Hi, we need a hydraulic orange peel grab for scrap, five tines, with its own rotator. The buyers build wheeled material handlers of 14 to 20 t and will sell it on their machines, so it has to go straight onto their boom: a Ø55 pin through an eye 125 mm wide, and four G 1/2 ports. The handler gives 92 l/min at 250 bar to open and close and 15 l/min at 230 bar to turn. There's no electric line at the boom's end. Plan on 120 a year.

Most bites are well under a tonne, but drivers also lift engines and bales, so rate the structure for 7,000 kg. I want at least 18 kN at each tip anywhere in the stroke, all five closing in 3.5 s or less, and endless rotation with 2,000 Nm at 15 rpm. It works outdoors in grit and rain, and gets knocked against truck sides all day. It loads truck bodies 2.4 m wide, so leave 150 mm free each side when it's fully open. Keep it under 2.2 m tall at every point of the stroke and under 1,100 kg. It must stand by itself when it's parked. The hoses to the tines mustn't hang where scrap can catch them, and if one of the handler's hoses bursts, the grab must keep its grip.

We're a heavy welding and machining shop. We have no form grinder, and anything cast comes from an outside foundry.

The designer's answer:

## What the tines have to hold

Seven tonnes over five tines is 7,000 × 9.81 / 5 = 13.7 kN each. Weight on the tip of an open tine swings it shut. It pulls the tine open only once the tip has passed under its pivot, and most when the tine is shut, with the tip 208 mm inside: 13.7 × 0.208 = 2.9 kNm. If only two tines carry it, that is 7.1 kNm each. A smooth load also wedges the tips apart, on points that slope 44°: without friction, 13.7 / cos 44° × 0.73 = 13.9 kNm for each of five.

The bearings hang 7 t plus the grab: (7,000 + 970) × 9.81 = 78 kN. Shocks come from the side, so whatever can break should lie inside a cage.

## Main choices

| Question | Option | Result at the brief's limits |
|---|---|---|
| Closing | **Cylinder pushes** | 110 kN from a bore of 75; at least 20.4 kN at a tip |
| | Same cylinder pulls | 71 kN, so 13 kN at a tip when shut; 18 kN needs a bore of 84 |
| Rotator | **Two-lobed vane motor round the shaft** | 674 cm³ a turn, 54 mm wide, side forces balanced |
| | One-lobed vane motor | 108 mm wide for the same oil; pushes the shaft sideways with 23 × 142 × 108 = 350 kN |
| | Bought motor and gear, 5:1 | About 135 cm³, but it stands out beside the drum, above the cage that shields the rest |
| Tine hoses | **Inside the column** | Loops lie inboard of the barrels |
| | Outside | A loop at the least bend, R 90, stands 197 mm out |

The tines are not linked. They share one oil supply, so each closes until it meets scrap.

## Closing force at both ends of the stroke

Each tine pivots at radius 255, 600 mm above the floor. Its cylinder hangs from a pin at radius 193, height 1,203, and pushes on a pin 217 mm from the pivot. A swing of 60° takes 210 mm of stroke.

| | Open | Shut |
|---|---|---|
| Push, 4,418 mm² × 25 MPa | 110 kN | 110 kN |
| Lever about the pivot | 212 mm | 160 mm |
| Torque | 23.4 kNm | 17.6 kNm |
| Force at the tip, 866 mm away | 27 kN | 20.4 kN |

Five shut tines can therefore hold 7 t, with 13.9 of 17.6 kNm used. Two can't hold a smooth load (34.8 kNm each), so 7 t must lie on all five. Closing takes 5 × 4,418 × 210 = 4.6 litres, or 3.0 s at 92 l/min.

The Ø45 rod is safe against buckling. Treated as a bare rod over the full 732 mm between pins, its Euler load is 763 kN, about seven times the push. The barrel sits uppermost and a U-shaped guard covers the rod.

## A tine that ends on a stop

The tine is a welded box. Its S355 sides are 9.5 mm thick; back and belly are 12.7 mm wear plate, because they slide through scrap. Full push wide open gives 23.4 / 0.6 = 39 kN sideways at the tip. At the knee that is 17.6 kNm, or 17.6 × 10⁶ / (134 × 1,092) = 120 MPa in the belly strip, ignoring the sides.

The pistons must not take the end shocks. A heel on the root meets a steel bar at each end of the swing, with 3 to 4 mm of piston travel left. The shut stop takes 17.6 / 0.105 = 168 kN. A plate inside each side, 25.4 mm thick at the heel, brings the contact pressure to about 90 MPa; the sides alone would see about 330. Toward the rod pin it is milled down to 15.9 mm, so that the cylinder's eye passes.

Fatigue sets that thickness. With 15.9 mm at the heel too, the stress range from stop to stop would be an estimated 375 MPa, only 4% below the 390 or so that a cut edge bears for some 90,000 cycles. With 25.4 mm it is 375 × (9.5 + 15.9) / (9.5 + 25.4) = 273 MPa. EN 1993-1-9 gives a dressed cut edge 140 MPa at 2 million cycles, so 273 lasts (140 / 273)³ × 2 = 0.27 million.

The Ø55 pivot pin sees at most the push and the stop force together, 280 kN: about 62 MPa in double shear. Bending governs: 140 × 41.2 / 16.2 = 356 MPa, against a yield of 650 when quenched and tempered.

## Turning with nothing beside the drum

The shaft is fixed to the eye and carries a two-lobed cam, with radii of 78 and 64. Round it turns a ring with eight sliding vanes, bolted to the body. The ideal torque is 674 cm³ × 23 MPa / 2π = 2,470 Nm, so 2,000 Nm allows 19% of losses. At 15 rpm the motor swallows 10.1 l/min, which leaves 4.9 for leakage.

A 7 t bale with a 0.6 m radius of gyration, plus the grab, has about 2,750 kgm². At 2,000 Nm it reaches 15 rpm in 2.2 s. Relief valves across the two lines limit the shock when it stops.

Without a form grinder, the cam's crests are ground round and its valleys and ramps are milled and polished. Oil pressure behind each vane keeps it on the track, so the track needs no exact form.

End play is 0.03 mm, so cover and base must stay flat. Eight M12 screws on Ø180 stand close outside the Ø156 motor chamber. At 105 Nm they give about 8 × 55 = 440 kN. Oil at 230 bar over the whole end face would push with 359 kN, and about half of that face is at return pressure.

Two tapered roller bearings, 32020 X and 32018 X, stand back to back. The lower one carries the 78 kN.

## Ten hoses that scrap can't reach

Drillings take both tine lines down the shaft to a distributor inside the column. Ten DN10 hoses leave it, pass through rubber-edged windows and reach the inner side of each barrel. The closing hoses loop at R 105, against a least bend of 90. There are no cables.

A counterbalance valve in the distributor traps the closing oil if a supply hose fails. It relieves at 310 bar when a tine is prised open.

## Pieces, materials and processes

At 120 a year, cut plate and turned bar suit nearly everything. Only the tip needs a pattern.

| Pieces | Material | Process, and what it asks |
|---|---|---|
| Column, plates, cheeks, ears, shields, tine sides | S355 | Laser or plasma cut, some rolled or bent; heel plates milled thinner at one end; cut edges dressed at the tines' heels; pin holes bored after welding |
| Back and belly strips | Wear steel 450 HB | Laser cut, rolled to wide radii, welded with preheat |
| Tips | 42CrMo4 | Sand cast, with a shank that fills the leg; point hardened |
| Shaft | 42CrMo4 | Turned, deep drilled, ground, chromed at the seals |
| Cover, vane ring, base, distributor | C45 | Turned and drilled; vane slots broached right through |
| Cam, vanes, bushes | 16MnCr5 | Milled or turned, case hardened, ground |
| Pins | 42CrMo4 | Turned from quenched and tempered bar, induction hardened, ground |
| Barrels; rods and pistons; glands | S355; C45; ductile iron | Turned; barrels honed, rods chromed |

Bearings, seals, valves, hoses, fittings and screws are bought.

## Assembly and service

1. Weld column, head plate and ears, and bore them in line. Add the cheeks as bored pairs, then the cage.
2. Build the rotator on its shaft, lower it through the head plate's Ø200 bore and bolt it down with ten M16 screws. Bolt on the eye.
3. Feed the hoses in. Five more windows, one behind each shield, let a spanner reach their nuts.
4. Pass each cylinder up inside the cage and pin it, then fit the tines.
5. Grease, bleed, cycle and proof test.

Pins and bearings have grease nipples. Lifting the rotator out means undoing all ten hose nuts first.

## Against the brief

| Target | Verdict |
|---|---|
| Eye for a Ø55 pin, 125 wide; four G 1/2 ports; no electrics | Met: bush bored 55, lug 125 wide, four ports in the shaft, all valves hydraulic |
| 120 a year | One casting pattern, otherwise cut, turned and welded work; shop hours per grab to be worked out |
| 7,000 kg | Five shut tines hold it by calculation, but two don't hold a smooth load; the structure, and the grip on bales too big to close round, to be proof tested |
| 18 kN at each tip | 20.4 kN at the worst place, before friction; to be tested |
| Close in 3.5 s | Met: 3.0 s |
| Endless rotation | Met: no end stop, and the tines' oil crosses in ring galleries |
| 2,000 Nm at 15 rpm | To be tested; depends on losses staying within 19% and leakage within 4.9 l/min |
| 150 mm free each side | Met: 227 mm, with the grab Ø1,945 over its wear beads |
| Under 2.2 m tall | Met: 1.98 m, as the tips pass under their pivots |
| Under 1,100 kg | Estimated at 900 to 970 kg; to be weighed |
| Stands when parked | Met: five tips at radius 879, heels on their open stops |
| Hoses out of reach | Met: inboard of the barrels |
| Grit, rain and knocks | Tine pivots, rods and rotator have dust seals or wipers, the cylinders' eyes still need them, and shields take the knocks; to be tested |
| Grip after a supply hose bursts | Valve fitted; to be tested |

Open points and trade-offs:

- No cylinder has its own valve, so a burst hose inside the grab does lose the grip. The brief asks for grip only after a burst on the handler's side, and nobody may stand under or beside a hanging load. Ask the buyer if that will do; if not, each barrel needs a holding valve.
- Trapped oil alone holds the rotation, and it will creep under a steady side load. Whether it needs a brake is also a question for the buyer.
- The tine's heel sees an estimated stress range of 273 MPa from stop to stop, which lasts about 0.27 million cycles. A crack could run into the root and drop a tine, so the first grab gets strain gauges there. The stop bars get them too: the thick heel plates press farther from the cheeks, and the bars' welded ends see about 210 MPa. At a weld toe of class 80 that lasts (80 / 210)³ × 2 = 0.11 million closings. The buyer must name the life, and bars and heel be sized for it before release.
- The vane springs have an estimated fatigue safety of 1.24, which is thin for a part buried in the motor. A less stressed spring has to be worked out first.
- The shields are welded on, so replacing one means cutting it out.

design.py (build123d, millimetres) builds the pieces and their assembly, and ends with product, the parts list, where each made piece names the folder of its shop programs. Its other words: bodies: what moves as one, the first standing still; joins: how the copies of a body hold; joints: a tree, each at 0 in the pose drawn; stops: copies that meet at the end of a range; loops: pins that close a linkage; followers: pushed along until they touch; springs: their two ends; cables: drawn only; order: each copy with the way it comes from, and how far; show: about six seconds of the product at work; stands: false if it is held, hung or bolted down; mounted: what a wall, door or bench holds; part_of: the larger machine; digs: goes into the ground; yearly: how many are made in a year; spec: the ratings, loads, sizes and flows of such a product; drives: what moves each axis; tools: tool points with their payload. Part 1 of 3:

FILE: design.py
"""Five-tine hydraulic orange peel grab with a coaxial rotator, standing open on its tips."""

from math import acos, asin, atan2, copysign, cos, degrees, hypot, radians, sin, sqrt, tan

from build123d import *


# Axes. A station is one tine's plane: x outward, y across the tine, z up.
TINES, FIRST_TINE = 5, 18
SECTOR = 360 / TINES
HEIGHT = 1700
DECK_Z = 1316  # top of the head plate, and origin of the rotator's pieces
PIVOT = Vector(255, 600)
TOP_PIN = Vector(193, 1203)
ROD_PIN = Vector(170, 135)  # from the pivot, like all places on a tine
SWING = 60
HEAD_TURN = 225
RAM = PIVOT + ROD_PIN - TOP_PIN
RAM_LENGTH, RAM_TILT = RAM.length, degrees(atan2(RAM.X, -RAM.Y))
STROKE = (PIVOT + ROD_PIN.rotate(Axis.Z, -SWING) - TOP_PIN).length - RAM_LENGTH

# Threads (diameter, pitch) and fits
M8, M10, M12, M16, M20 = (8, 1.25), (10, 1.5), (12, 1.75), (16, 2), (20, 2.5)
M10_FINE, M14_FINE, M16_FINE, M18_FINE, M20_FINE, M27_FINE, M33_FINE = (10, 1), (14, 1.5), (16, 1.5), (18, 1.5), (20, 1.5), (27, 2), (33, 2)
G14, G38, G12 = (13.157, 1.337), (16.662, 1.337), (20.955, 1.814)  # ISO 228 G 1/4, G 3/8, G 1/2
JIC = (14.288, 1.411)  # SAE J514 9/16-18
TAP_DRILL = {M8: 6.8, M10: 8.5, M12: 10.2, M16: 14, M10_FINE: 9, M14_FINE: 12.5, M16_FINE: 14.5, M18_FINE: 16.5, M20_FINE: 18.5, M27_FINE: 25, M33_FINE: 31, G14: 11.8, G38: 15.5, G12: 19}
PIN_PLAY, PRESS, PILOT_PLAY, DECK_PLAY, FLAT_PLAY, WELD_GAP, CUT_PLAY, SEAL_SQUEEZE = 0.2, 0.09, 0.08, 0.2, 0.5, 0.1, 0.5, 0.14
CONE_FIT, CUP_FIT, DOWEL_FIT = 0.03, 0.05, 0.03  # interference; bearing seats are m6 and P7, and k6 under the cone that the nut sets
PIVOT_D, PIN_D, DOWEL_D, DOWEL_L, BOLT_HOLE = 55, 40, 10, 20, 17.5

# Body
COLUMN_D, COLUMN_T = 260, 12.7
WINDOW_W, WINDOW_H, WINDOW_R, WINDOW_Z, TRIM_T, TRIM_LIP = 62, 150, 15, 830, 3, 8
SERVICE_H, SERVICE_Z = 110, 1065  # a window behind each shield, through which a spanner reaches the nuts of two hoses
FLOOR_Z, FLOOR_T, FLOOR_R, FLOOR_W, NOTCH_R, DRAIN_D = 510, 25.4, 290, 88, 190, 220
HEAD_T, HEAD_STOCK, HEAD_R, HEAD_LAND, HEAD_W, HEAD_RELIEF = 30, 31.75, 239, 39, 65, 8
CHEEK_T, CHEEK_Y, CHEEK_R, CHEEK_TOP, CHEEK_SLOPE = 25.4, 57, 88, 150, 42
EAR_T, EAR_Y, EAR_R, EAR_SLOPE = 19.05, 26, 42, 20
CHEEK_SEAT, EAR_SEAT = 31, 16  # the roots are milled to lie on the column, so many degrees from their station
GROOVE_GAP, GROOVE_ANGLE = 6, 40  # a V between the cheeks of two stations, whose seam joins both to the column
WEB_W, WEB_T, WEB_H = 50.8, 9.525, 150
KEEPER_W, KEEPER_L = 15.875, 50
STOP_W, STOP_H, STOP_R = 34.925, 34.925, 91  # two bars between the cheeks, which the tine's heel meets with up to 170 kN
CHEEK_OUT, EAR_OUT = CHEEK_Y + CHEEK_T, EAR_Y + EAR_T
COLUMN_H = DECK_Z - HEAD_T - FLOOR_Z

# Cage, in the plane of a shield
KNEE, KNEE_R = Vector(495, 935), 95
SHIELD_T, SHIELD_TOP, SHIELD_FOOT, SHIELD_POINT_R, UPPER_SLOPE, LOWER_SLOPE = 7.94, 1171, 651, 40, 39, 40
RIB_T, RIB_DEPTH, RIB_Y, RIB_SPLAY, RIB_LEAN = 19.05, 30, 182, 24, 4.2
BAR_D, BAR_AT = 23.812, Vector(508, 933)
RIB_SKEW = SECTOR / 2 - RIB_SPLAY  # from a station's plane; the ribs butt on facets of the head plate
KNEE_CENTRE = KNEE - Vector(KNEE_R, 0)

# Tine
SIDE_T, SIDE_Y, BOSS_ROUND, NOTCH_ROUND = 9.53, 43, 55, 35
TAPER, TAPER_AT, TAPER_R, LEG_END = 2.5, -220, 25, -470
SIDE_END = LEG_END - 0.3  # in the flat; the bend draws a side's end up to the tip's shoulder
STRIP_T, BACK_W, BELLY_PROUD, STRIP_END = 12.7, 112, 6, 20
BACK_CENTRE, BACK_R, BACK_START, LEG_R = Vector(335, -130), 378, 96, 1600
BELLY_CENTRE, BELLY_R, BELLY_SLOPE = Vector(360, -180), 208, 22
DIAPHRAGM_T, DIAPHRAGM_H, DIAPHRAGM_AT = 4.76, 180, Vector(275, 128)
HEEL_W, HEEL_R, HEEL_ANGLE, HEEL_ROUND = 76, 118, 187, 20
HEEL_T, HEEL_RING_R, HEEL_WAIST_R = 25.4, 64, 150  # a plate inside each side stiffens it from the heel to the rod boss
HEEL_THIN, HEEL_STEP = 15.88, 66  # beyond a step, so far from the pivot, it is milled thinner to let the rod eye pass
HEEL_FLUSH, HEEL_LEDGE = 40, 6  # it is flush so many degrees each side of the heel, and elsewhere leaves a ledge for its seam
TUBE_D, TUBE_NECK, TUBE_L, BUSH_D, BUSH_L, DUST_SEAL_L = 101.6, 95, 109, 65, 40, 5
BOSS_D, BOSS_NECK, BOSS_OUT, BOSS_RECESS, BOSS_RECESS_D = 85, 70, 68, 10, 62
BOSS_BORE, BOSS_BEVEL = BOSS_NECK + 2 * WELD_GAP, 6  # the neck sits close in the heel plate, and their seam fills its bevel
BEAD_D, BEAD_L, BEADS, BEAD_PITCH, BEAD_FIRST = 4, 84, 11, 25, 35
TIP_X, TIP_PIN_Z, TIP_PIN_D, TIP_PIN_L, TIP_RING_D, TIP_RING_T = 624, 27, 16, 90, 48, 3.04
TIP_DEPTH, TIP_W, TIP_BEVEL = 110, 84, 8  # the seam to the leg fills the bevel
TIP_SECTIONS = [(-130, 30, 58), (-40, 74, 70), (-TIP_BEVEL, TIP_DEPTH, TIP_W), (0, TIP_DEPTH - 2 * TIP_BEVEL, TIP_W - 2 * TIP_BEVEL)]  # height, depth, width
TIP_SHANK = [(0, 85, 63), (55, 82, 60.5)]  # it fills the mouth of the leg
SIDE_OUT = SIDE_Y + SIDE_T
BOX_W = 2 * SIDE_Y
BELLY_OFF = BELLY_CENTRE.X * sin(radians(BELLY_SLOPE)) - BELLY_CENTRE.Y * cos(radians(BELLY_SLOPE)) - BELLY_R
ROOT_R = BELLY_OFF - BELLY_PROUD

# Pins
PIVOT_HEAD_D, PIVOT_HEAD_L, PIVOT_FLAT, PIVOT_THREAD, PIVOT_STUD = 68, 24, 29, (36, 3), 38
PIVOT_WASHER_D, PIVOT_WASHER_T, SHIM_D, SHIM_T = 85, 6.35, 90, 1.9
PIVOT_GREASE_D = 8  # wide enough for a deburring tool to reach the crossing
TOP_HEAD_D, TOP_HEAD_L, TOP_STUD, ROD_HEAD_D, ROD_HEAD_L = 48, 20, 34, 60, 10
TOP_FLAT, ROD_FLAT = 20.5, 25  # a keeper, or the flat of a boss's recess, keeps each pin from turning
PIVOT_GRIP, TOP_GRIP, ROD_GRIP = 2 * CHEEK_OUT, 2 * EAR_OUT, 2 * (BOSS_OUT - BOSS_RECESS)

# Cylinder; z runs from the top pin toward the rod pin, x points outward
BORE, ROD_D, BARREL_D = 75, 45, 88.9  # bore and rod
EYE_R, EYE_T, ROD_EYE_T, EYE_BORE, EYE_BUSH_L = 42, 38.1, 50.8, 50, 50
CAP_Z, BARREL_Z, BARREL_END, GLAND_END, NECK_Z = 52, 66, 406, 416, 421
SEAM_DEPTH, SEAM_W = 6, 7  # a V between cap and barrel, welded right through on the cap's spigot
PISTON_Z, PISTON_END, GLAND_Z = 78, 138, 351
GLAND_THREAD, PISTON_THREAD, PISTON_SEAT, PISTON_NOSE_D, PISTON_FLATS = (80, 2), (30, 2), 32, 52, 46
ROD_STUD = 38  # M33 x 2 to ISO 4395; the eye is screwed tight against the rod's shoulder
PORTS_Z, PORT_D, PORT_L, PORT_SEAT = (90, 358), 30, 18, 43
GUIDE_T, GUIDE_W, BACK_UP_W = 1.5, 9.7, 1.4
GUARD_T, GUARD_R, GUARD_IN, GUARD_LEG, GUARD_Z, GUARD_END = 4.76, 38.5, 49.5, 35, 165, 462
GUARD_SCREWS, GUARD_BOLT_HOLE, GUARD_HOLE_Z, GUARD_HOLE_D = (431, 451), 11, 208, 12
BAND_T, BAND_W, PAD_T, PAD_W, PAD_L = 3.04, 25, 6.35, 36, 50
PAD_Z = sum(GUARD_SCREWS) / 2

# Rotator, heights from the head plate
DRUM_D, RING_Z, COVER_Z, DRUM_H = 295, 17, 91, 122
PORT_BAND_D, PORT_BAND_Z, FLANGE_Z, PORT_Z, PORT_FACE = 232, 130, 176, 151, 114
FLANGE_T, FLANGE_L, FLANGE_W, FLANGE_D = 31.75, 160, 320, 240
LUG_D, LUG_W, LUG_ROUND, LUG_FLAT_Z, EYE_Z = 155, 125, 10, 240, 332
LUG_PILOT_D, LUG_PILOT_L, LUG_SCREWS, LUG_PCD = 100, 5, 8, 200
DRUM_SCREWS, DRUM_PCD, SPIGOT_D, BASE_PILOT_D, WIPER_D = 10, 262, 226, 200, 206
DRUM_RING_D, DRUM_RING_DEPTH = 234, 2.3  # seats for the O-rings, between faces that the screws draw shut
MOTOR_Z, MOTOR_TOP, CREST_PLAY, END_PLAY = 23, 77, 0.08, 0.03
MOTOR_PCD, MOTOR_HOLE, MOTOR_SEAT, MOTOR_NOTCH_W = 180, 13, -45, 20  # a screw between each two vanes holds cover and base flat against the oil
SCREW_RING_D, SCREW_RING_W, SCREW_RING_DEPTH = 16, 2.4, 1.35  # grooves for the O-rings that keep the oil out of those screws' holes
CAM_MAJOR, CAM_MINOR, CAM_SEAT, RAMP_CUT_W = 78, 64, 95, 8
VANES, VANE_T, VANE_L, CROWN_R, SLOT_END, POCKET_D, POCKET_L = 8, 14, 31, 17, 110, 10, 19
SHUTTLE_D, SHUTTLE_L, SHUTTLE_X, CHANNEL_W, CHANNEL_DEPTH = 5.5, 9, 6.5, 3.175, 1.2
SPRING_D, SPRING_WIRE, SPRING_FREE, SPRING_COILS = 9, 0.8, 54, 17
KEY_L, KEY_W, KEY_H, KEY_SUNK, KEY_EDGE, KEYWAY_R = 50, 25, 14, 9, 0.6, 2.5  # the section of DIN 6885 for a shaft of 95, with square ends
UPPER_BEARING, LOWER_BEARING = (100, 150, 32, 24), (90, 140, 32, 24)  # ISO 355 32020 X and 32018 X
CAGE_OUT, CAGE_ROOM = 3.5, 6  # how far a cage stands out behind its cup, and the room that it is given
UPPER_BEARING_Z, LOWER_BEARING_Z, NUT_THREAD, NUT_D, NUT_H, BASE_END = 95, -30, (90, 2), 120, 26, -62
TAIL_D, TAIL_END, OPEN_GALLERY_Z, SHUT_GALLERY_Z, GALLERY_W, SEAL_W, SEAL_DEPTH = 80, -136, -84, -112, 14, 4.2, 5.5
BLOCK_D, BLOCK_END, BLOCK_FLANGE, BLOCK_PCD, OUTLET_R, FEED_R = 160, -220, 16, 174, 64, 56
VENT_SEAT_D, VENT_SUNK = 16, 5  # a vent plug's collar tightens on a spot face, and lies below the round
MOTOR_WAY, TINE_WAY = 12, 28  # the shaft's oil ways, from its axis
TURN_PORTS, TINE_PORTS, GAUGE_PORTS = (10, -10), (35, -35), (90, -90, 135, -135)
RELIEF_Y, RELIEF_FACE = 17, 111  # the cartridges lie parallel and close together, between two of the lug's screws
MOTOR_MID = (MOTOR_Z + MOTOR_TOP) / 2
FEED_Z = (MOTOR_MID + 14, MOTOR_MID)
UPPER_BEARING_TOP = UPPER_BEARING_Z + UPPER_BEARING[2]
LOWER_BEARING_TOP = LOWER_BEARING_Z + LOWER_BEARING[2]
NUT_END = LOWER_BEARING_Z - NUT_H - 2

# Hoses, in a station's plane
HOSE_D, HOSE_Y, LOOP_R, LOOP_CENTRE = 17, 17, 105, Vector(138, 885)

UP, DOWN = Vector(0, 0, 1), Vector(0, 0, -1)
ON_BASE = (Align.CENTER, Align.CENTER, Align.MIN)


def polar(r, angle, z=0):
    return Vector(r * cos(radians(angle)), r * sin(radians(angle)), z)


def tangent_angle(point, r, side):
    """Where a line from point touches a circle about the origin, as an angle."""
    return degrees(atan2(point.Y, point.X) + side * acos(r / point.length))


def stepped(start, steps, edge=1.0, bore=False):
    """Half outline (r, z) of a stepped round or bore: (diameter, end) for each step, with a chamfer on every corner that stands out."""
    way, points = (-1 if bore else 1), []
    radii = [d / 2 for d, _ in steps]
    for k, (r, z0, z1) in enumerate(zip(radii, [start] + [z for _, z in steps], [z for _, z in steps])):
        low, high = (min(edge, way * (r - radii[n]) / 2) if 0 <= n < len(radii) else edge for n in (k - 1, k + 1))
        points += [(r - way * low, z0), (r, z0 + low)] if low > 0.2 and r else [(r, z0)]
        points += [(r, z1 - high), (r - way * high, z1)] if high > 0.2 and r else [(r, z1)]
    return points


def half_section(outside, bore=None):
    """The sketch that a turned piece is revolved from."""
    bore = bore or [(0, outside[0][1]), (0, outside[-1][1])]
    with BuildSketch(Plane.XZ) as sketch:
        with BuildLine():
            Polyline(*outside, *bore[::-1], close=True)
        make_face()
    return sketch.sketch


def groove_section(grooves, to):
    """Sketch of grooves (root diameter, from, to), open toward the diameter given."""
    with BuildSketch(Plane.XZ) as sketch:
        for root, z0, z1 in grooves:
            with Locations(((root + to) / 4, (z0 + z1) / 2)):
                Rectangle(abs(to - root) / 2, z1 - z0)
    return sketch.sketch


def drilled(at, along, d, depth, **more):
    return {"at": Vector(at), "along": Vector(along).normalized(), "d": d, "depth": depth, **more}


def tapped(at, along, thread, length, depth=None):
    return drilled(at, along, TAP_DRILL[thread], depth or length + 2.5 * thread[1], thread=thread, length=length)


def drilled_to(at, end, d):
    return drilled(at, Vector(end) - Vector(at), d, (Vector(end) - Vector(at)).length)


def way_on(port, d, to):
    """A narrower hole from the floor of a port, to a depth from its mouth."""
    return drilled(port["at"] + port["along"] * port["depth"], port["along"], d, to - port["depth"])


def drillings(holes):
    """What drills (118 degrees), countersinks and taps take away."""
    tools = []
    for hole in holes:
        r, depth = hole["d"] / 2, hole["depth"]
        mouth = [(hole["thread"][0] / 2, -2), (hole["thread"][0] / 2, hole["length"]), (r, hole["length"])] if "thread" in hole else [(r, -2)]
        if "sink" in hole:
            mouth = [(hole["sink"] / 2 + 2, -2), (r, hole["sink"] / 2 - r)]
        point = 0 if hole.get("flat") else r / tan(radians(59))
        outline = Wire.make_polygon([(x, 0, z) for x, z in [(0, -2), *mouth, (r, depth), (0, depth + point)]])
        tools.append(Plane(hole["at"], z_dir=hole["along"]) * Solid.revolve(Face(outline), 360, Axis.Z))
    return tools


def female(holes):
    return [{"male": False, "d": h["thread"][0], "pitch": h["thread"][1], "from": h["at"], "to": h["at"] + h["along"] * h["length"]} for h in holes if "thread" in h]


def axial(size, z0, z1, male=True):
    return [{"male": male, "d": size[0], "pitch": size[1], "from": [0, 0, z0], "to": [0, 0, z1]}]


# ---------------------------------------------------------------- body

DRUM_ANGLES = [k * 360 / DRUM_SCREWS for k in range(DRUM_SCREWS)]
DRUM_DOWEL, DECK_DOWEL = polar(DRUM_PCD / 2, 90), polar(DRUM_PCD / 2, 270)
HEAD_HOLES = [tapped(polar(DRUM_PCD / 2, a), DOWN, M16, 21, 24.5) for a in DRUM_ANGLES]
HEAD_DOWEL = drilled(DECK_DOWEL, DOWN, DOWEL_D - DOWEL_FIT, 13, ream=True)
STATIONS = [FIRST_TINE + k * SECTOR for k in range(TINES)]


def window(grow=0, z=WINDOW_Z, height=WINDOW_H):
    """What a window takes out of the column's wall; its sides point to the axis."""
    middle = (COLUMN_D - COLUMN_T) / 2
    with BuildPart() as part:
        for x in (middle - 2 * COLUMN_T, middle + COLUMN_T):
            with BuildSketch(Plane.YZ.offset(x)):
                with Locations((0, z - FLOOR_Z)):
                    RectangleRounded(2 * (x * tan(WINDOW_W / 2 / middle) + grow), height + 2 * grow, WINDOW_R + grow)
        loft(ruled=True)
    return part.part


def column_wall(grow=0):
    with BuildSketch() as sketch:
        Circle(COLUMN_D / 2 + grow)
        Circle(COLUMN_D / 2 - COLUMN_T - grow, mode=Mode.SUBTRACT)
    return sketch.sketch


def make_column():
    with BuildPart() as part:
        extrude(column_wall(), amount=COLUMN_H)
        with PolarLocations(0, TINES):
            add(window(), mode=Mode.SUBTRACT)
        with PolarLocations(0, TINES, SECTOR / 2):
            add(window(0, SERVICE_Z, SERVICE_H), mode=Mode.SUBTRACT)
    return part.part


def make_window_trim():
    with BuildPart() as part:
        add(window(TRIM_LIP))
        add(window(-TRIM_T), mode=Mode.SUBTRACT)
        extrude(column_wall(TRIM_T), amount=COLUMN_H, mode=Mode.INTERSECT)
        add(make_column(), mode=Mode.SUBTRACT)
    return part.part


def star(corners):
    """Sketch of a plate whose corners repeat at every station."""
    with BuildSketch() as sketch:
        Polygon(*[Vector(c).rotate(Axis.Z, a) for a in STATIONS for c in corners], align=None)
    return sketch.sketch


def head_outline():
    side = [(HEAD_R, HEAD_LAND), (HEAD_R - (HEAD_W - HEAD_LAND) * tan(radians(RIB_SKEW)), HEAD_W)]
    return star([(x, -y) for x, y in side[::-1]] + side)


HEAD_BORE = stepped(-HEAD_T, [(BASE_PILOT_D + 4, HEAD_RELIEF - HEAD_T), (BASE_PILOT_D, 0)], bore=True)


def make_head_plate():
    with BuildPart() as part:
        extrude(head_outline(), amount=-HEAD_T)
        revolve(half_section(HEAD_BORE), Axis.Z, mode=Mode.SUBTRACT)
        add(drillings([*HEAD_HOLES, HEAD_DOWEL]), mode=Mode.SUBTRACT)
    return part.part


def make_base_plate():
    side = [(FLOOR_R, FLOOR_W), (FLOOR_R, CHEEK_Y), (NOTCH_R, CHEEK_Y)]
    with BuildPart() as part:
        extrude(star([(x, -y) for x, y in side] + side[::-1]), amount=FLOOR_T)
        fillet([e for e in part.edges().filter_by(Axis.Z) if hypot(e.center().X, e.center().Y) < NOTCH_R + CHEEK_Y], 4)
        Hole(DRAIN_D / 2)  # drain, and the way up for a socket to the check valve
    return part.part


def on_column(angle, pin, y):
    """A place on the column, so many degrees from the station, seen from the pin hole in a plate's inner face at y."""
    return polar(COLUMN_D / 2, angle).rotate(Axis.X, 90) - Vector(pin.X, 0, y)


def root_face(at, angle):
    """A milled face at a plate's root, which looks so many degrees from the station."""
    return Plane(at, z_dir=polar(1, angle).rotate(Axis.X, 90))


CHEEK_FACES = [root_face(on_column(CHEEK_SEAT, PIVOT, CHEEK_Y), CHEEK_SEAT + 180),
               root_face(on_column(SECTOR / 2 - degrees(GROOVE_GAP / COLUMN_D), PIVOT, CHEEK_Y), (SECTOR - GROOVE_ANGLE) / 2 + 90)]
EAR_FACES = [root_face(on_column(EAR_SEAT, TOP_PIN, EAR_Y), EAR_SEAT + 180)]


def cheek_outline():
    root, floor = on_column(SECTOR / 2, PIVOT, CHEEK_Y).X, FLOOR_Z - PIVOT.Y
    toe, brow = Vector(FLOOR_R - PIVOT.X, floor), polar(CHEEK_R, CHEEK_SLOPE)
    chin = polar(CHEEK_R, tangent_angle(toe, CHEEK_R, 1))
    crown = (brow.X - (CHEEK_TOP - brow.Y) * tan(radians(CHEEK_SLOPE)), CHEEK_TOP)
    with BuildSketch() as sketch:
        with BuildLine():
            Polyline(brow, crown, (root, CHEEK_TOP), (root, floor), toe, chin)
            ThreePointArc(chin, (CHEEK_R, 0), brow)
        make_face()
    return sketch.sketch


def make_cheek():
    with BuildPart() as part:
        extrude(cheek_outline(), amount=CHEEK_T, dir=UP)
        Hole(PIVOT_D / 2)
        for face in CHEEK_FACES:
            split(bisect_by=face, keep=Keep.BOTTOM)
    return part.part


def make_left_cheek():
    with BuildPart() as part:
        add(mirror(make_cheek(), Plane.XY, mode=Mode.PRIVATE))
    return part.part


def ear_outline():
    root, top = on_column(EAR_SEAT + 6, TOP_PIN, EAR_Y).X, DECK_Z - HEAD_T - TOP_PIN.Y
    chin = polar(EAR_R, EAR_SLOPE - 90)
    with BuildSketch() as sketch:
        with BuildLine():
            Polyline((EAR_R, 0), (EAR_R, top), (root, top), (root, chin.Y - (chin.X - root) * tan(radians(EAR_SLOPE))), chin)
            ThreePointArc(chin, polar(EAR_R, -45), (EAR_R, 0))
        make_face()
    return sketch.sketch


def make_ear():
    with BuildPart() as part:
        extrude(ear_outline(), amount=EAR_T, dir=UP)
        Hole(PIN_D / 2)
        split(bisect_by=EAR_FACES[0], keep=Keep.BOTTOM)
    return part.part


def make_left_ear():
    with BuildPart() as part:
        add(mirror(make_ear(), Plane.XY, mode=Mode.PRIVATE))
    return part.part


def make_foot_web():
    with BuildPart() as part:
        Box(WEB_T, WEB_W, WEB_H, align=(Align.MIN, Align.CENTER, Align.MIN))
    return part.part


def make_keeper():
    with BuildPart() as part:
        Box(KEEPER_L, KEEPER_W, KEEPER_W)
    return part.part


def make_stop_bar():
    with BuildPart() as part:
        Box(STOP_W, STOP_H, 2 * CHEEK_Y, align=(Align.MIN, Align.CENTER, Align.CENTER))
    return part.part


# ---------------------------------------------------------------- cage; origin at the centre of a shield's knee

UPPER_WAY, LOWER_WAY = polar(1, UPPER_SLOPE + 90), polar(1, LOWER_SLOPE + 180)
UPPER_L = (SHIELD_TOP - KNEE.Y - polar(KNEE_R, UPPER_SLOPE).Y) / UPPER_WAY.Y
LOWER_L = (SHIELD_FOOT - KNEE.Y - polar(KNEE_R, LOWER_SLOPE - 90).Y) / LOWER_WAY.Y
RIB_PLANE = Plane((KNEE_R, RIB_Y, 0), x_dir=polar(1, RIB_SPLAY), z_dir=polar(cos(radians(RIB_LEAN)), RIB_SPLAY + 90, -sin(radians(RIB_LEAN))))
SHIELD_PLACE = Rot(0, 0, -SECTOR / 2) * Pos(KNEE_CENTRE.X, 0, KNEE_CENTRE.Y)


def across(plane, x, z):
    """The y at which a plane is met."""
    return plane.origin.Y - ((x - plane.origin.X) * plane.z_dir.X + (z - plane.origin.Z) * plane.z_dir.Z) / plane.z_dir.Y


def make_shield():
    r = KNEE_R - SHIELD_T
    upper, lower = polar(r, UPPER_SLOPE), polar(r, LOWER_SLOPE - 90)
    with BuildLine() as line:
        Line(upper + UPPER_WAY * UPPER_L, upper)
        ThreePointArc(upper, (r, 0), lower)
        Line(lower, lower + LOWER_WAY * LOWER_L)
    edge = RIB_PLANE.offset(-WELD_GAP)
    other_edge = Plane((edge.origin.X, -edge.origin.Y, edge.origin.Z), z_dir=(edge.z_dir.X, -edge.z_dir.Y, edge.z_dir.Z))
    with BuildPart() as part:
        for curve in line.line.edges():
            strip = Face.extrude(Plane.XZ.offset(2 * RIB_Y) * curve, (0, 4 * RIB_Y, 0))
            face = strip.split(edge, Keep.BOTTOM).split(other_edge, Keep.BOTTOM)
            middle = face.position_at(0.5, 0.5)
            add(Solid.thicken(face, SHIELD_T if face.normal_at(middle).dot(middle) > 0 else -SHIELD_T))
        fillet(part.edges().filter_by(lambda e: e.length < 2 * SHIELD_T).group_by(Axis.Z)[0], SHIELD_POINT_R)
    return part.part


def make_rib():
    station = SHIELD_PLACE * Location(RIB_PLANE)

    def flat(p):
        local = RIB_PLANE.to_local_coords(Vector(p.X, across(RIB_PLANE, p.X, p.Y), p.Y))
        return Vector(local.X, local.Y)

    def fence(plane):
        return Plane(station.inverse() * Location(plane))

    def end(plane, offset):
        """A plane of the station, as it cuts a face of the rib, square to that face."""
        p = fence(plane)
        n = Vector(p.z_dir.X, p.z_dir.Y)
        return Plane(n * ((p.origin - Vector(0, 0, offset)).dot(p.z_dir) / n.dot(n)), z_dir=n)

    half = (UPPER_SLOPE + 90 - LOWER_SLOPE) / 2
    apex = polar(KNEE_R / cos(radians(half)), UPPER_SLOPE - half)
    corner = flat(apex)
    up, down = ((flat(apex + way) - corner).normalized() for way in (UPPER_WAY, LOWER_WAY))
    opening = sin(radians(up.get_angle(down)) / 2)
    r = (corner - flat(polar(KNEE_R, UPPER_SLOPE - half))).length / (1 / opening - 1)
    inner = corner + (up + down).normalized() * RIB_DEPTH / opening
    with BuildPart() as part:
        with BuildSketch():
            with BuildLine():
                FilletPolyline(corner + up * 700, corner, corner + down * 700, radius=r)
                FilletPolyline(inner + up * 700, inner, inner + down * 700, radius=r - RIB_DEPTH)
                Line(corner + up * 700, inner + up * 700)
                Line(corner + down * 700, inner + down * 700)
            make_face()
        extrude(amount=RIB_T)
        top_cut = end(Plane((HEAD_R, -HEAD_LAND, 0), z_dir=polar(1, -RIB_SKEW)), 0)
        foot_cut = end(Plane((0, -CHEEK_OUT, 0), z_dir=(0, -1, 0)), RIB_T)
        upper = Box(1400, 700, 100, mode=Mode.PRIVATE, align=(Align.CENTER, Align.MAX, Align.CENTER))
        lower = Box(1400, 700, 100, mode=Mode.PRIVATE, align=(Align.CENTER, Align.MIN, Align.CENTER))
        add(upper.split(top_cut, Keep.BOTTOM), mode=Mode.SUBTRACT)
        add(lower.split(foot_cut, Keep.BOTTOM), mode=Mode.SUBTRACT)
    return part.part


BAR_FACE = Plane(SHIELD_PLACE * Location(RIB_PLANE.offset(RIB_T)))
BAR_L = -2 * across(BAR_FACE, BAR_AT.X, BAR_AT.Y)


def make_tie_bar():
    n = BAR_FACE.z_dir
    with BuildPart() as part:
        Cylinder(BAR_D / 2, BAR_L + BAR_D, rotation=(90, 0, 0))
        for side in (1, -1):
            split(bisect_by=Plane((0, -side * BAR_L / 2, 0), z_dir=(n.X, side * n.Y, n.Z)))
    return part.part


# ---------------------------------------------------------------- tine; origin on the pivot, x outward, y up, z across

LEG_CENTRE = BACK_CENTRE + Vector(BACK_R - LEG_R, -STRIP_END)
LEG_SWEEP = degrees(asin((LEG_CENTRE.Y - LEG_END) / LEG_R))
BACK_WAY, BELLY_WAY = polar(1, BACK_START + 90), polar(1, BELLY_SLOPE)
BELLY_START = polar(BELLY_OFF, BELLY_SLOPE - 90) + BELLY_WAY * STRIP_END
TIP_PIN_Y = LEG_END + TIP_PIN_Z
SIDE_HOLE = drilled((TIP_X, TIP_PIN_Y, 0), DOWN, TIP_PIN_D, BOX_W)  # for the tip's pin, drilled through both sides and the tip's shank once they are welded
NOTCH = Vector(ROD_PIN.X - sqrt((BOSS_ROUND + NOTCH_ROUND) ** 2 - (ROD_PIN.Y - ROOT_R - NOTCH_ROUND) ** 2), ROOT_R + NOTCH_ROUND)
HEEL_ROOT = sqrt(ROOT_R**2 - (HEEL_W / 2) ** 2)
HEEL = [Vector(r, side * HEEL_W / 2).rotate(Axis.Z, HEEL_ANGLE) for r, side in ((HEEL_ROOT, -1), (HEEL_R, -1), (HEEL_R, 1), (HEEL_ROOT, 1))]


def narrowed(y):
    """How far each side of the leg has drawn in at that height."""
    return max(TAPER_AT - y, 0) * tan(radians(TAPER))


def side_outline():
    back, leg, belly = BACK_R - STRIP_T - WELD_GAP, LEG_R - STRIP_T - WELD_GAP, BELLY_R + BELLY_PROUD
    crest = BACK_CENTRE + polar(back, BACK_START)
    brow = crest + BACK_WAY * STRIP_END
    shoulder = ROD_PIN + polar(BOSS_ROUND, tangent_angle(brow - ROD_PIN, BOSS_ROUND, 1))
    neck = NOTCH + (ROD_PIN - NOTCH).normalized() * NOTCH_ROUND
    chin, throat = polar(ROOT_R, BELLY_SLOPE - 90), BELLY_CENTRE + polar(belly, BELLY_SLOPE + 90)
    shin, knee, calf = BELLY_CENTRE + Vector(belly, 0), BACK_CENTRE + Vector(back, 0), LEG_CENTRE + Vector(leg, 0)
    ankle = LEG_CENTRE + polar(leg, -degrees(asin((LEG_CENTRE.Y - SIDE_END) / leg)))
    with BuildSketch() as sketch:
        with BuildLine():
            Polyline(crest, brow, shoulder)
            RadiusArc(shoulder, neck, -BOSS_ROUND)
            RadiusArc(neck, (NOTCH.X, ROOT_R), NOTCH_ROUND)
            Line((NOTCH.X, ROOT_R), (0, ROOT_R))
            RadiusArc((0, ROOT_R), HEEL[0], -ROOT_R)
            Polyline(*HEEL)
            RadiusArc(HEEL[-1], chin, -ROOT_R)
            Line(chin, throat)
            RadiusArc(throat, shin, belly)
            Polyline(shin, (shin.X, ankle.Y), ankle)
            RadiusArc(ankle, calf, -leg)
            Line(calf, knee)
            RadiusArc(knee, crest, -back)
        make_face()
        fillet([sketch.vertices().sort_by_distance(corner)[0] for corner in (HEEL[0], HEEL[-1])], HEEL_ROUND)
        Circle((TUBE_NECK + CUT_PLAY) / 2, mode=Mode.SUBTRACT)
        with Locations(ROD_PIN):
            Circle((BOSS_NECK + CUT_PLAY) / 2, mode=Mode.SUBTRACT)
    return sketch.sketch


BEND_L = radians(TAPER) * (TAPER_R + SIDE_T / 2)
BEND_AXIS = Axis((0, TAPER_AT + BEND_L / 2, -TAPER_R), (1, 0, 0))
LEG_FOLD = Pos(BEND_AXIS.position) * Rot(TAPER, 0, 0) * Pos(-BEND_AXIS.position) * Pos(0, BEND_L, 0)


def make_right_side():
    with BuildPart() as blank:
        extrude(side_outline(), amount=SIDE_T)
    with BuildPart() as part:
        add(blank.part.split(Plane.XZ.offset(-TAPER_AT - BEND_L / 2), Keep.BOTTOM))
        revolve(part.faces().sort_by(Axis.Y)[0], BEND_AXIS, TAPER)
        add(LEG_FOLD * blank.part.split(Plane.XZ.offset(-TAPER_AT + BEND_L / 2), Keep.TOP))
        add(drillings([SIDE_HOLE]), mode=Mode.SUBTRACT)
    return part.part


def make_left_side():
    with BuildPart() as part:
        add(mirror(make_right_side(), Plane.XY, mode=Mode.PRIVATE))
    return part.part


def leg_taper(width):
    """Sketch of a strip's width, which narrows down the leg."""
    foot = LEG_END - STRIP_END
    side = [(BACK_R, width / 2), (TAPER_AT, width / 2), (foot, width / 2 - narrowed(foot))]
    with BuildSketch(Plane.YZ) as sketch:
        Polygon(*side, *[(y, -z) for y, z in side[::-1]], align=None)
    return sketch.sketch


def make_back_strip():
    with BuildPart() as part:
        with BuildSketch():
            with BuildLine():
                ends = []
                for inset in (0, STRIP_T):
                    crest, knee = (BACK_CENTRE + polar(BACK_R - inset, a) for a in (BACK_START, 0))
                    calf, ankle = (LEG_CENTRE + polar(LEG_R - inset, a) for a in (0, -LEG_SWEEP))
                    Line(crest + BACK_WAY * STRIP_END, crest)
                    RadiusArc(crest, knee, BACK_R - inset)
                    Line(knee, calf)
                    RadiusArc(calf, ankle, LEG_R - inset)
                    ends.append((crest + BACK_WAY * STRIP_END, ankle))
                for a, b in zip(*ends):
                    Line(a, b)
            make_face()
        extrude(amount=BACK_W, both=True)
        extrude(leg_taper(BACK_W), amount=2 * LEG_R, both=True, mode=Mode.INTERSECT)
    return part.part


def make_belly_strip():
    with BuildPart() as part:
        with BuildSketch():
            with BuildLine():
                ends = []
                for inset in (0, STRIP_T):
                    start = BELLY_START + polar(inset, BELLY_SLOPE + 90)
                    throat, shin = (BELLY_CENTRE + polar(BELLY_R + inset, a) for a in (BELLY_SLOPE + 90, 0))
                    Line(start, throat)
                    RadiusArc(throat, shin, BELLY_R + inset)
                    Line(shin, (shin.X, LEG_END))
                    ends.append((start, (shin.X, LEG_END)))
                for a, b in zip(*ends):
                    Line(a, b)
            make_face()
        extrude(amount=BOX_W, both=True)
        extrude(leg_taper(BOX_W - WELD_GAP), amount=2 * LEG_R, both=True, mode=Mode.INTERSECT)
    return part.part


def make_diaphragm():
    with BuildPart() as part:
        Box(BOX_W, DIAPHRAGM_H, DIAPHRAGM_T, align=ON_BASE)
    return part.part


def make_heel_plate():
    top, eye, hollow = ROOT_R - HEEL_LEDGE, BOSS_ROUND - HEEL_LEDGE, NOTCH_ROUND + HEEL_LEDGE
    upper, lower = (polar(ROOT_R, HEEL_ANGLE + side * HEEL_FLUSH) for side in (-1, 1))
    chin, neck = polar(HEEL_RING_R, tangent_angle(lower, HEEL_RING_R, 1)), NOTCH + (ROD_PIN - NOTCH).normalized() * hollow
    near, far = HEEL_RING_R + HEEL_WAIST_R, eye + HEEL_WAIST_R
    waist = ROD_PIN.normalized().rotate(Axis.Z, -degrees(acos((near**2 + ROD_PIN.length**2 - far**2) / (2 * near * ROD_PIN.length)))) * near
    hip, jaw = waist.normalized() * HEEL_RING_R, ROD_PIN + (waist - ROD_PIN).normalized() * eye
    with BuildPart() as part:
        with BuildSketch() as sketch:
            with BuildLine():
                Polyline(*HEEL)
                RadiusArc(HEEL[-1], lower, -ROOT_R)
                Line(lower, chin)
                RadiusArc(chin, hip, -HEEL_RING_R)
                RadiusArc(hip, jaw, HEEL_WAIST_R)
                ThreePointArc(jaw, ROD_PIN + ROD_PIN.normalized() * eye, neck)
                RadiusArc(neck, (NOTCH.X, top), hollow)
                Line((NOTCH.X, top), (0, top))
                TangentArc((0, top), upper, tangent=(-1, 0))
                RadiusArc(upper, HEEL[0], -ROOT_R)
            make_face()
            fillet([sketch.vertices().sort_by_distance(corner)[0] for corner in (HEEL[0], HEEL[-1])], HEEL_ROUND)
        extrude(amount=HEEL_T, dir=UP)
        Hole((TUBE_D + CUT_PLAY) / 2)
        with Locations(ROD_PIN):
            Hole(BOSS_BORE / 2)
        with Locations(Rot(0, 0, HEEL_ANGLE - 180) * Pos(0, HEEL_STEP, 0)):
            Box(4 * HEEL_WAIST_R, HEEL_WAIST_R, HEEL_T - HEEL_THIN, align=(Align.CENTER, Align.MIN, Align.MIN), mode=Mode.SUBTRACT)
    return part.part


def make_left_heel_plate():
    with BuildPart() as part:
        add(mirror(make_heel_plate(), Plane.XY, mode=Mode.PRIVATE))
    return part.part


def make_wear_bead():
    with BuildPart() as part:
        Cylinder(BEAD_D / 2, BEAD_L)
    return part.part


TUBE = stepped(-TUBE_L / 2, [(TUBE_NECK, -SIDE_Y), (TUBE_D, SIDE_Y), (TUBE_NECK, TUBE_L / 2)]), stepped(-TUBE_L / 2, [(BUSH_D, TUBE_L / 2)], bore=True)
BOSS = stepped(EAR_Y, [(BOSS_NECK, SIDE_OUT), (BOSS_D, BOSS_OUT)]), stepped(EAR_Y, [(PIN_D, BOSS_OUT - BOSS_RECESS), (2 * ROD_FLAT - 2, BOSS_OUT)], bore=True)
BOSS[0][:2] = [(BOSS_NECK / 2 - BOSS_BEVEL, EAR_Y), (BOSS_NECK / 2, EAR_Y + BOSS_BEVEL)]


def make_pivot_tube():
    with BuildPart() as part:
        revolve(half_section(*TUBE), Axis.Z)
    return part.part


def boss_recess():
    """Sketch of the recess whose flat keeps the rod pin's head from turning."""
    with BuildSketch() as sketch:
        Circle(BOSS_RECESS_D / 2)
        split(bisect_by=Plane.XZ.offset(ROD_FLAT + FLAT_PLAY), keep=Keep.BOTTOM)
        fillet(sketch.vertices().group_by(Axis.Y)[0], 8)
    return sketch.sketch


def make_rod_boss():
    with BuildPart() as part:
        revolve(half_section(*BOSS), Axis.Z)
        extrude(Pos(0, 0, BOSS_OUT) * boss_recess(), amount=BOSS_RECESS, dir=DOWN, mode=Mode.SUBTRACT)
    return part.part


TIP_HOLE = drilled((0, -TIP_SHANK[0][2] / 2, TIP_PIN_Z), (0, 1, 0), TIP_PIN_D, TIP_SHANK[0][2] + 2)


def tip_casting():
    with BuildPart() as part:
        for sections in (TIP_SECTIONS, TIP_SHANK):
            for z, depth, width in sections:
                with BuildSketch(Plane.XY.offset(z)):
                    RectangleRounded(depth, width, 6)
            loft(ruled=True)
        fillet(part.faces().sort_by(Axis.Z)[0].edges(), 4)
    return part.part


def make_tip():
    with BuildPart() as part:
        add(tip_casting())
        add(drillings([TIP_HOLE]), mode=Mode.SUBTRACT)
    return part.part


def make_washer(bore, outside, thickness):
    with BuildPart() as part:
        Cylinder(outside / 2, thickness, align=ON_BASE)
        Hole(bore / 2)
    return part.part


def make_tip_ring():
    return make_washer(TIP_PIN_D + 2, TIP_RING_D, TIP_RING_T)


# ---------------------------------------------------------------- pins and bushes

def bush_profile(bore, outside, length):
    return stepped(-length / 2, [(outside + PRESS, length / 2)]), stepped(-length / 2, [(bore, length / 2)], bore=True)


PIVOT_BUSH, LUG_BUSH = bush_profile(PIVOT_D, BUSH_D, BUSH_L), bush_profile(PIVOT_D, BUSH_D, LUG_W)
EYE_BUSH = bush_profile(PIN_D, EYE_BORE, EYE_BUSH_L)
PIVOT_BUSH_GROOVE, EYE_BUSH_GROOVE = [(PIVOT_D + 2, -2.5, 2.5)], [(PIN_D + 2, -3, 3)]  # grease
EYE_BUSH_HOLE = [drilled((EYE_BORE / 2, 0, 0), (-1, 0, 0), 4, 8)]
PIVOT_PIN = stepped(-PIVOT_HEAD_L, [(PIVOT_HEAD_D, 0), (PIVOT_D - PIN_PLAY, PIVOT_GRIP), (PIVOT_THREAD[0], PIVOT_GRIP + PIVOT_STUD)], 1.5)
PIVOT_PIN_RELIEF = [(PIVOT_THREAD[0] - 4.4, PIVOT_GRIP, PIVOT_GRIP + 6)]
# The grease comes out level, where the pin is hardly bent, and the keeper holds it so
PIVOT_PIN_HOLES = [tapped((0, 0, -PIVOT_HEAD_L), UP, G14, 11, PIVOT_HEAD_L + CHEEK_OUT + PIVOT_GREASE_D / 2 + 1),
                   drilled((PIVOT_D / 2, 0, CHEEK_OUT), (-1, 0, 0), PIVOT_GREASE_D, PIVOT_D / 2, sink=PIVOT_GREASE_D + 2)]
TOP_PIN_PROFILE = stepped(-TOP_HEAD_L, [(TOP_HEAD_D, 0), (PIN_D - PIN_PLAY, TOP_GRIP), (M20[0], TOP_GRIP + TOP_STUD)], 1.5)
TOP_PIN_RELIEF = [(M20[0] - 3.6, TOP_GRIP, TOP_GRIP + 5)]
ROD_PIN_PROFILE = stepped(-ROD_HEAD_L, [(ROD_HEAD_D, 0), (PIN_D - PIN_PLAY, ROD_GRIP)])
ROD_PIN_HOLE = [tapped((0, 0, ROD_GRIP), DOWN, M16, 31)]


def make_pivot_bush():
    with BuildPart() as part:
        revolve(half_section(*PIVOT_BUSH), Axis.Z)
        revolve(groove_section(PIVOT_BUSH_GROOVE, PIVOT_D / 2), Axis.Z, mode=Mode.SUBTRACT)
    return part.part


def make_eye_bush():
    with BuildPart() as part:
        revolve(half_section(*EYE_BUSH), Axis.Z)
        revolve(groove_section(EYE_BUSH_GROOVE, PIN_D / 2), Axis.Z, mode=Mode.SUBTRACT)
        add(drillings(EYE_BUSH_HOLE), mode=Mode.SUBTRACT)
    return part.part


def make_lug_bush():
    with BuildPart() as part:
        revolve(half_section(*LUG_BUSH), Axis.Z)
    return part.part


def make_pivot_pin():
    with BuildPart() as part:
        revolve(half_section(PIVOT_PIN), Axis.Z)
        revolve(groove_section(PIVOT_PIN_RELIEF, PIVOT_D), Axis.Z, mode=Mode.SUBTRACT)
        split(bisect_by=Plane.XZ.offset(PIVOT_FLAT), keep=Keep.BOTTOM)
        add(drillings(PIVOT_PIN_HOLES), mode=Mode.SUBTRACT)
    return part.part


def make_top_pin():
    with BuildPart() as part:
        revolve(half_section(TOP_PIN_PROFILE), Axis.Z)
        revolve(groove_section(TOP_PIN_RELIEF, PIN_D), Axis.Z, mode=Mode.SUBTRACT)
        split(bisect_by=Plane.XZ.offset(TOP_FLAT), keep=Keep.BOTTOM)
    return part.part


def make_rod_pin():
    with BuildPart() as part:
        revolve(half_section(ROD_PIN_PROFILE), Axis.Z)
        split(bisect_by=Plane.XZ.offset(ROD_FLAT), keep=Keep.BOTTOM)
        add(drillings(ROD_PIN_HOLE), mode=Mode.SUBTRACT)
    return part.part


def make_pivot_washer():
    return make_washer(PIVOT_THREAD[0] + 1, PIVOT_WASHER_D, PIVOT_WASHER_T)


def make_thrust_shim():
    return make_washer(PIVOT_D + 0.5, SHIM_D, SHIM_T)


# ---------------------------------------------------------------- cylinder

THREAD_Z = BARREL_END - 26
SEAM_ROOT = (BARREL_D / 2 - SEAM_DEPTH, BARREL_Z)
BARREL = [SEAM_ROOT, (BARREL_D / 2, BARREL_Z + SEAM_W / 2), *stepped(BARREL_Z, [(BARREL_D, BARREL_END)])[2:]], [
    (BORE / 2 + 0.3, BARREL_Z), (BORE / 2, BARREL_Z + 0.6), (BORE / 2, THREAD_Z - 4), (BORE / 2 + 1.4, THREAD_Z), (GLAND_THREAD[0] / 2, THREAD_Z), (GLAND_THREAD[0] / 2, BARREL_END)]
BARREL_RELIEF = [(GLAND_THREAD[0] + 0.5, THREAD_Z, THREAD_Z + 4)]
BARREL_HOLES = [drilled((-BARREL_D / 2, 0, z), (1, 0, 0), d, depth, flat=True) for z in PORTS_Z for d, depth in ((PORT_D + 2, BARREL_D / 2 - PORT_SEAT), (10, 14))]
CAP = stepped(CAP_Z, [(BARREL_D, BARREL_Z), (BORE - PILOT_PLAY, PISTON_Z - 4)])
CAP[2:4] = [(BARREL_D / 2, BARREL_Z - SEAM_W / 2), SEAM_ROOT]
PORT_BOSS = stepped(0, [(PORT_D, PORT_L)]), stepped(0, [(G38[0], PORT_L)], 0, bore=True)
PISTON_NOSE, PISTON_STEP, PISTON_MID = PISTON_Z + 20, PISTON_Z + 34, PISTON_END - 20
PISTON = stepped(PISTON_Z, [(PISTON_NOSE_D, PISTON_NOSE), (BORE - 0.4, PISTON_END)], 0.5), [(PISTON_THREAD[0] / 2, PISTON_Z), *stepped(PISTON_Z, [(PISTON_THREAD[0], PISTON_STEP), (PISTON_SEAT, PISTON_END)], 0.5, bore=True)[2:]]
PISTON_SEAL = (BORE - 15.5, PISTON_MID - 3.15, PISTON_MID + 3.15)  # ISO 7425-1
PISTON_GUIDES = [(BORE - 2 * GUIDE_T, z - GUIDE_W / 2, z + GUIDE_W / 2) for z in (PISTON_MID - 12, PISTON_MID + 12)]
PISTON_LOCK = [tapped((PISTON_NOSE_D / 2, 0, PISTON_Z + 10), (-1, 0, 0), M8, 14, 18)]
PISTON_FLAT_L = PISTON_NOSE - PISTON_Z - 2
ROD = stepped(PISTON_Z + 2, [(PISTON_THREAD[0], PISTON_STEP), (PISTON_SEAT - 0.05, PISTON_END), (ROD_D - 0.04, NECK_Z), (M33_FINE[0], NECK_Z + ROD_STUD)])
ROD_RELIEF, ROD_O_RING = (PISTON_THREAD[0] - 3, PISTON_STEP - 4, PISTON_STEP), (28, PISTON_END - 14, PISTON_END - 10.7)
STUD_RELIEF = (M33_FINE[0] - 3, NECK_Z, NECK_Z + 4)
WIPER_OPENING, WIPER_H = ROD_D + 5.5, 8  # ISO 6195 A: the wiper's lip stands out through the gland's face

ROD_GUIDE, ROD_SEAL, ROD_WIPER = (ROD_D + 2 * GUIDE_T, GLAND_Z + 18, GLAND_Z + 18 + GUIDE_W), (ROD_D + 10, GLAND_END - 26, GLAND_END - 18), (ROD_D + 8, GLAND_END - 7, GLAND_END - 2)  # ISO 5597, ISO 6195 A
GLAND = (stepped(GLAND_Z, [(BORE - 10, GLAND_Z + 14), (BORE - PILOT_PLAY, THREAD_Z + 3), (GLAND_THREAD[0], BARREL_END), (BARREL_D, GLAND_END)]),
         stepped(GLAND_Z, [(ROD_D + 0.3, ROD_WIPER[2] - 1), (WIPER_OPENING, GLAND_END)], 0.5, bore=True))
GLAND_O_RING, GLAND_RELIEF = (BORE - 5.6, GLAND_Z + 17, GLAND_Z + 21.8), (GLAND_THREAD[0] - 3, BARREL_END - 4, BARREL_END)
BACK_UP = (GLAND_O_RING[0], GLAND_O_RING[2], GLAND_O_RING[2] + BACK_UP_W)
GLAND_GROOVE = (*GLAND_O_RING[:2], BACK_UP[2])
GLAND_PINS = [drilled((0, y, GLAND_END), DOWN, 6, 6) for y in (34, -34)]
EYE_NIPPLE = [tapped((EYE_R, 0, 0), (-1, 0, 0), M10_FINE, 10, 20)]
EYE_FOOT, EYE_NECK, EYE_STEP, EYE_LAND = 35, 26, 4, 2 * (GUARD_IN - GUARD_R)
NECK_Y = NECK_Z - RAM_LENGTH
ROD_EYE_HOLES = [tapped((GUARD_IN, z - RAM_LENGTH, 0), (-1, 0, 0), M10, 17) for z in GUARD_SCREWS]
ROD_EYE_SOCKET = [{**tapped((0, NECK_Y, 0), (0, 1, 0), M33_FINE, ROD_STUD + 3), "flat": True}]
EYE_LOCK = [tapped((0, NECK_Y + ROD_STUD - 10, ROD_EYE_T / 2), DOWN, M8, 13, 16)]


def make_barrel():
    with BuildPart() as part:
        revolve(half_section(*BARREL), Axis.Z)
        revolve(groove_section(BARREL_RELIEF, BORE), Axis.Z, mode=Mode.SUBTRACT)
        add(drillings(BARREL_HOLES), mode=Mode.SUBTRACT)
    return part.part


def make_cap():
    with BuildPart() as part:
        revolve(half_section(CAP), Axis.Z)
    return part.part


def make_port_boss():
    with BuildPart() as part:
        revolve(half_section(*PORT_BOSS), Axis.Z)
    return part.part


def make_piston():
    with BuildPart() as part:
        revolve(half_section(*PISTON), Axis.Z)
        revolve(groove_section([PISTON_SEAL, *PISTON_GUIDES], BORE), Axis.Z, mode=Mode.SUBTRACT)
        with Locations(*[(0, side * PISTON_FLATS, PISTON_Z) for side in (1, -1)]):  # a spanner here and a bar through the eye draw both threads of the rod tight
            Box(BORE, PISTON_FLATS, PISTON_FLAT_L, align=ON_BASE, mode=Mode.SUBTRACT)
        add(drillings(PISTON_LOCK), mode=Mode.SUBTRACT)
    return part.part


def make_rod():
    with BuildPart() as part:
        revolve(half_section(ROD), Axis.Z)
        revolve(groove_section([ROD_RELIEF, ROD_O_RING, STUD_RELIEF], ROD_D), Axis.Z, mode=Mode.SUBTRACT)
    return part.part


def make_gland():
    with BuildPart() as part:
        revolve(half_section(*GLAND), Axis.Z)
        revolve(groove_section([GLAND_GROOVE, GLAND_RELIEF], BARREL_D), Axis.Z, mode=Mode.SUBTRACT)
        revolve(groove_section([ROD_GUIDE, ROD_SEAL, ROD_WIPER], ROD_D), Axis.Z, mode=Mode.SUBTRACT)
        add(drillings(GLAND_PINS), mode=Mode.SUBTRACT)
    return part.part


def cap_eye_outline():
    with BuildSketch() as sketch:
        with BuildLine():
            Polyline((EYE_R, 0), (EYE_R, 20), (EYE_FOOT, CAP_Z), (-EYE_FOOT, CAP_Z), (-EYE_R, 20), (-EYE_R, 0))
            ThreePointArc((-EYE_R, 0), (0, -EYE_R), (EYE_R, 0))
        make_face()
    return sketch.sketch


def rod_eye_outline(stock=0):
    lug, neck = GUARD_IN + stock, NECK_Y - stock
    lug_end = -20 + (GUARD_END - RAM_LENGTH + 20) * (lug - EYE_R) / (GUARD_IN - EYE_R)
    with BuildSketch() as sketch:
        with BuildLine():
            Polyline((-EYE_R, 0), (-EYE_R, -20), (-EYE_NECK, NECK_Y + 10), (-EYE_NECK, neck), (lug, neck), (lug, lug_end), (EYE_R, -20), (EYE_R, 0))
            ThreePointArc((EYE_R, 0), (0, EYE_R), (-EYE_R, 0))
        make_face()
    return sketch.sketch


def make_cap_eye():
    with BuildPart() as part:
        extrude(cap_eye_outline(), amount=EYE_T / 2, both=True)
        Hole(EYE_BORE / 2)
        add(drillings(EYE_NIPPLE), mode=Mode.SUBTRACT)
    return part.part


def make_rod_eye():
    with BuildPart() as part:
        extrude(rod_eye_outline(), amount=ROD_EYE_T / 2, both=True)
        Hole(EYE_BORE / 2)
        with Locations(*[(GUARD_IN, NECK_Y / 2, side * (EYE_LAND + ROD_EYE_T) / 2) for side in (1, -1)]):
            Box(2 * EYE_STEP, -NECK_Y, ROD_EYE_T, mode=Mode.SUBTRACT)
        add(drillings([*EYE_NIPPLE, *ROD_EYE_HOLES, *ROD_EYE_SOCKET]), mode=Mode.SUBTRACT)
        add(drillings(EYE_LOCK), mode=Mode.SUBTRACT)
    return part.part


def u_section(inset, thickness):
    """Sketch of the guard's U, so far out from its inner face."""
    with BuildSketch() as sketch:
        for out, mode in ((inset + thickness, Mode.ADD), (inset, Mode.SUBTRACT)):
            with Locations((-GUARD_IN, 0)):
                RectangleRounded(2 * (2 * GUARD_IN + out), 2 * (GUARD_IN + out), GUARD_R + out, mode=mode)
        split(bisect_by=Plane.YZ.offset(-GUARD_LEG))
    return sketch.sketch


def make_rod_guard():
    with BuildPart() as part:
        extrude(Pos(0, 0, GUARD_Z) * u_section(0, GUARD_T), amount=GUARD_END - GUARD_Z, dir=UP)
        with BuildSketch(Plane.YZ):
            with Locations(*[(0, z) for z in GUARD_SCREWS]):
                Circle(GUARD_BOLT_HOLE / 2)
            with Locations((0, GUARD_HOLE_Z)):
                Circle(GUARD_HOLE_D / 2)
        extrude(amount=2 * GUARD_IN, mode=Mode.SUBTRACT)
    return part.part


def make_guard_band():
    with BuildPart() as part:
        extrude(u_section(GUARD_T + WELD_GAP, BAND_T), amount=BAND_W, dir=UP)
    return part.part


def make_guard_pad():
    with BuildPart() as part:
        with BuildSketch():
            RectangleRounded(PAD_L, PAD_W, 4)
            with Locations(*[(z - PAD_Z, 0) for z in GUARD_SCREWS]):
                Circle(GUARD_BOLT_HOLE / 2, mode=Mode.SUBTRACT)
        extrude(amount=PAD_T)
    return part.part


# ---------------------------------------------------------------- rotator; on the fixed half, x points to the hose ports

LUG_Z, LUG_TOP = FLANGE_Z + FLANGE_T, HEIGHT - DECK_Z
LUG_ANGLES = [(k + 0.5) * 360 / LUG_SCREWS for k in range(LUG_SCREWS)]
LUG_DOWEL = polar(LUG_PCD / 2, 45)
LUG = stepped(FLANGE_Z - LUG_PILOT_L, [(LUG_PILOT_D - PILOT_PLAY, LUG_Z), (LUG_D, LUG_TOP)])
LUG_HOLES = [tapped(Vector(-LUG_W / 2, 0, EYE_Z) + polar(44, a).rotate(Axis.X, 90).rotate(Axis.Z, 90), (1, 0, 0), M8, 12) for a in (35, 145, 270)]
LAND_Z, LAND_TOP = LOWER_BEARING_TOP + 2, UPPER_BEARING_Z - 2  # the cam and both motor seals sit on one diameter, over which no bearing is pressed
SHAFT = stepped(TAIL_END, [(TAIL_D - 0.1, NUT_END), (NUT_THREAD[0], LOWER_BEARING_Z + 3), (LOWER_BEARING[0] + CONE_FIT / 2, LAND_Z), (CAM_SEAT - 0.03, LAND_TOP), (UPPER_BEARING[0] + CONE_FIT, UPPER_BEARING_TOP), (116, PORT_BAND_Z), (PORT_BAND_D, FLANGE_Z)])
SHAFT_TOP = FLANGE_Z - LUG_PILOT_L - 1
SHAFT_RECESS = stepped(TAIL_END, [(0, SHAFT_TOP), (LUG_PILOT_D, FLANGE_Z)], bore=True)
SHAFT_RELIEF = [(NUT_THREAD[0] - 3, LOWER_BEARING_Z + 1, LOWER_BEARING_Z + 5)]


def port(angle, size, length, depth=None):
    return tapped(polar(PORT_FACE, angle, PORT_Z), polar(-1, angle), size, length, depth)


def spot_face(hole, d):
    return drilled(hole["at"] - hole["along"] * 5, hole["along"], d, 5, flat=True)


CARRIER_PORTS = [port(a, G12, 15) for a in (*TURN_PORTS, *TINE_PORTS)]
GAUGE_TAPS = [port(a, G14, 15) for a in GAUGE_PORTS]
RELIEF_CAVITIES = [tapped((-RELIEF_FACE, side * RELIEF_Y, PORT_Z), (1, 0, 0), M20_FINE, 16) for side in (1, -1)]
SPOT_FACES = [*[spot_face(h, 32) for h in (*CARRIER_PORTS, *RELIEF_CAVITIES)], *[spot_face(h, 24) for h in GAUGE_TAPS]]
MOTOR_PLUGS = [tapped((-MOTOR_WAY, side * MOTOR_WAY, SHAFT_TOP), DOWN, M14_FINE, 13, SHAFT_TOP - z) for side, z in zip((1, -1), FEED_Z)]
WAYS_MEET = 7  # the tines' oil ways are drilled from both ends to this height
TINE_PLUGS = [tapped((0, side * TINE_WAY, z), along, size, 13, abs(z - WAYS_MEET) + 1) for z, along, size in ((SHAFT_TOP, DOWN, M18_FINE), (TAIL_END, UP, M16_FINE)) for side in (1, -1)]
CROSS_PLUG = tapped((41 - RELIEF_FACE, 0, FLANGE_Z), DOWN, M27_FINE, 16, FLANGE_Z - PORT_Z + 4)
SHAFT_SCREWS = [tapped(polar(LUG_PCD / 2, a, FLANGE_Z), DOWN, M16, 27) for a in LUG_ANGLES]
SHAFT_DOWEL = drilled(LUG_DOWEL + UP * FLANGE_Z, DOWN, DOWEL_D - DOWEL_FIT, 13, ream=True)
FLANGE_DOWEL = drilled(LUG_DOWEL, UP, DOWEL_D + 0.2, 11)
RAMPS = [(back - side * 45, z - MOTOR_MID) for side, z in zip((1, -1), FEED_Z) for back in (0, 180)]
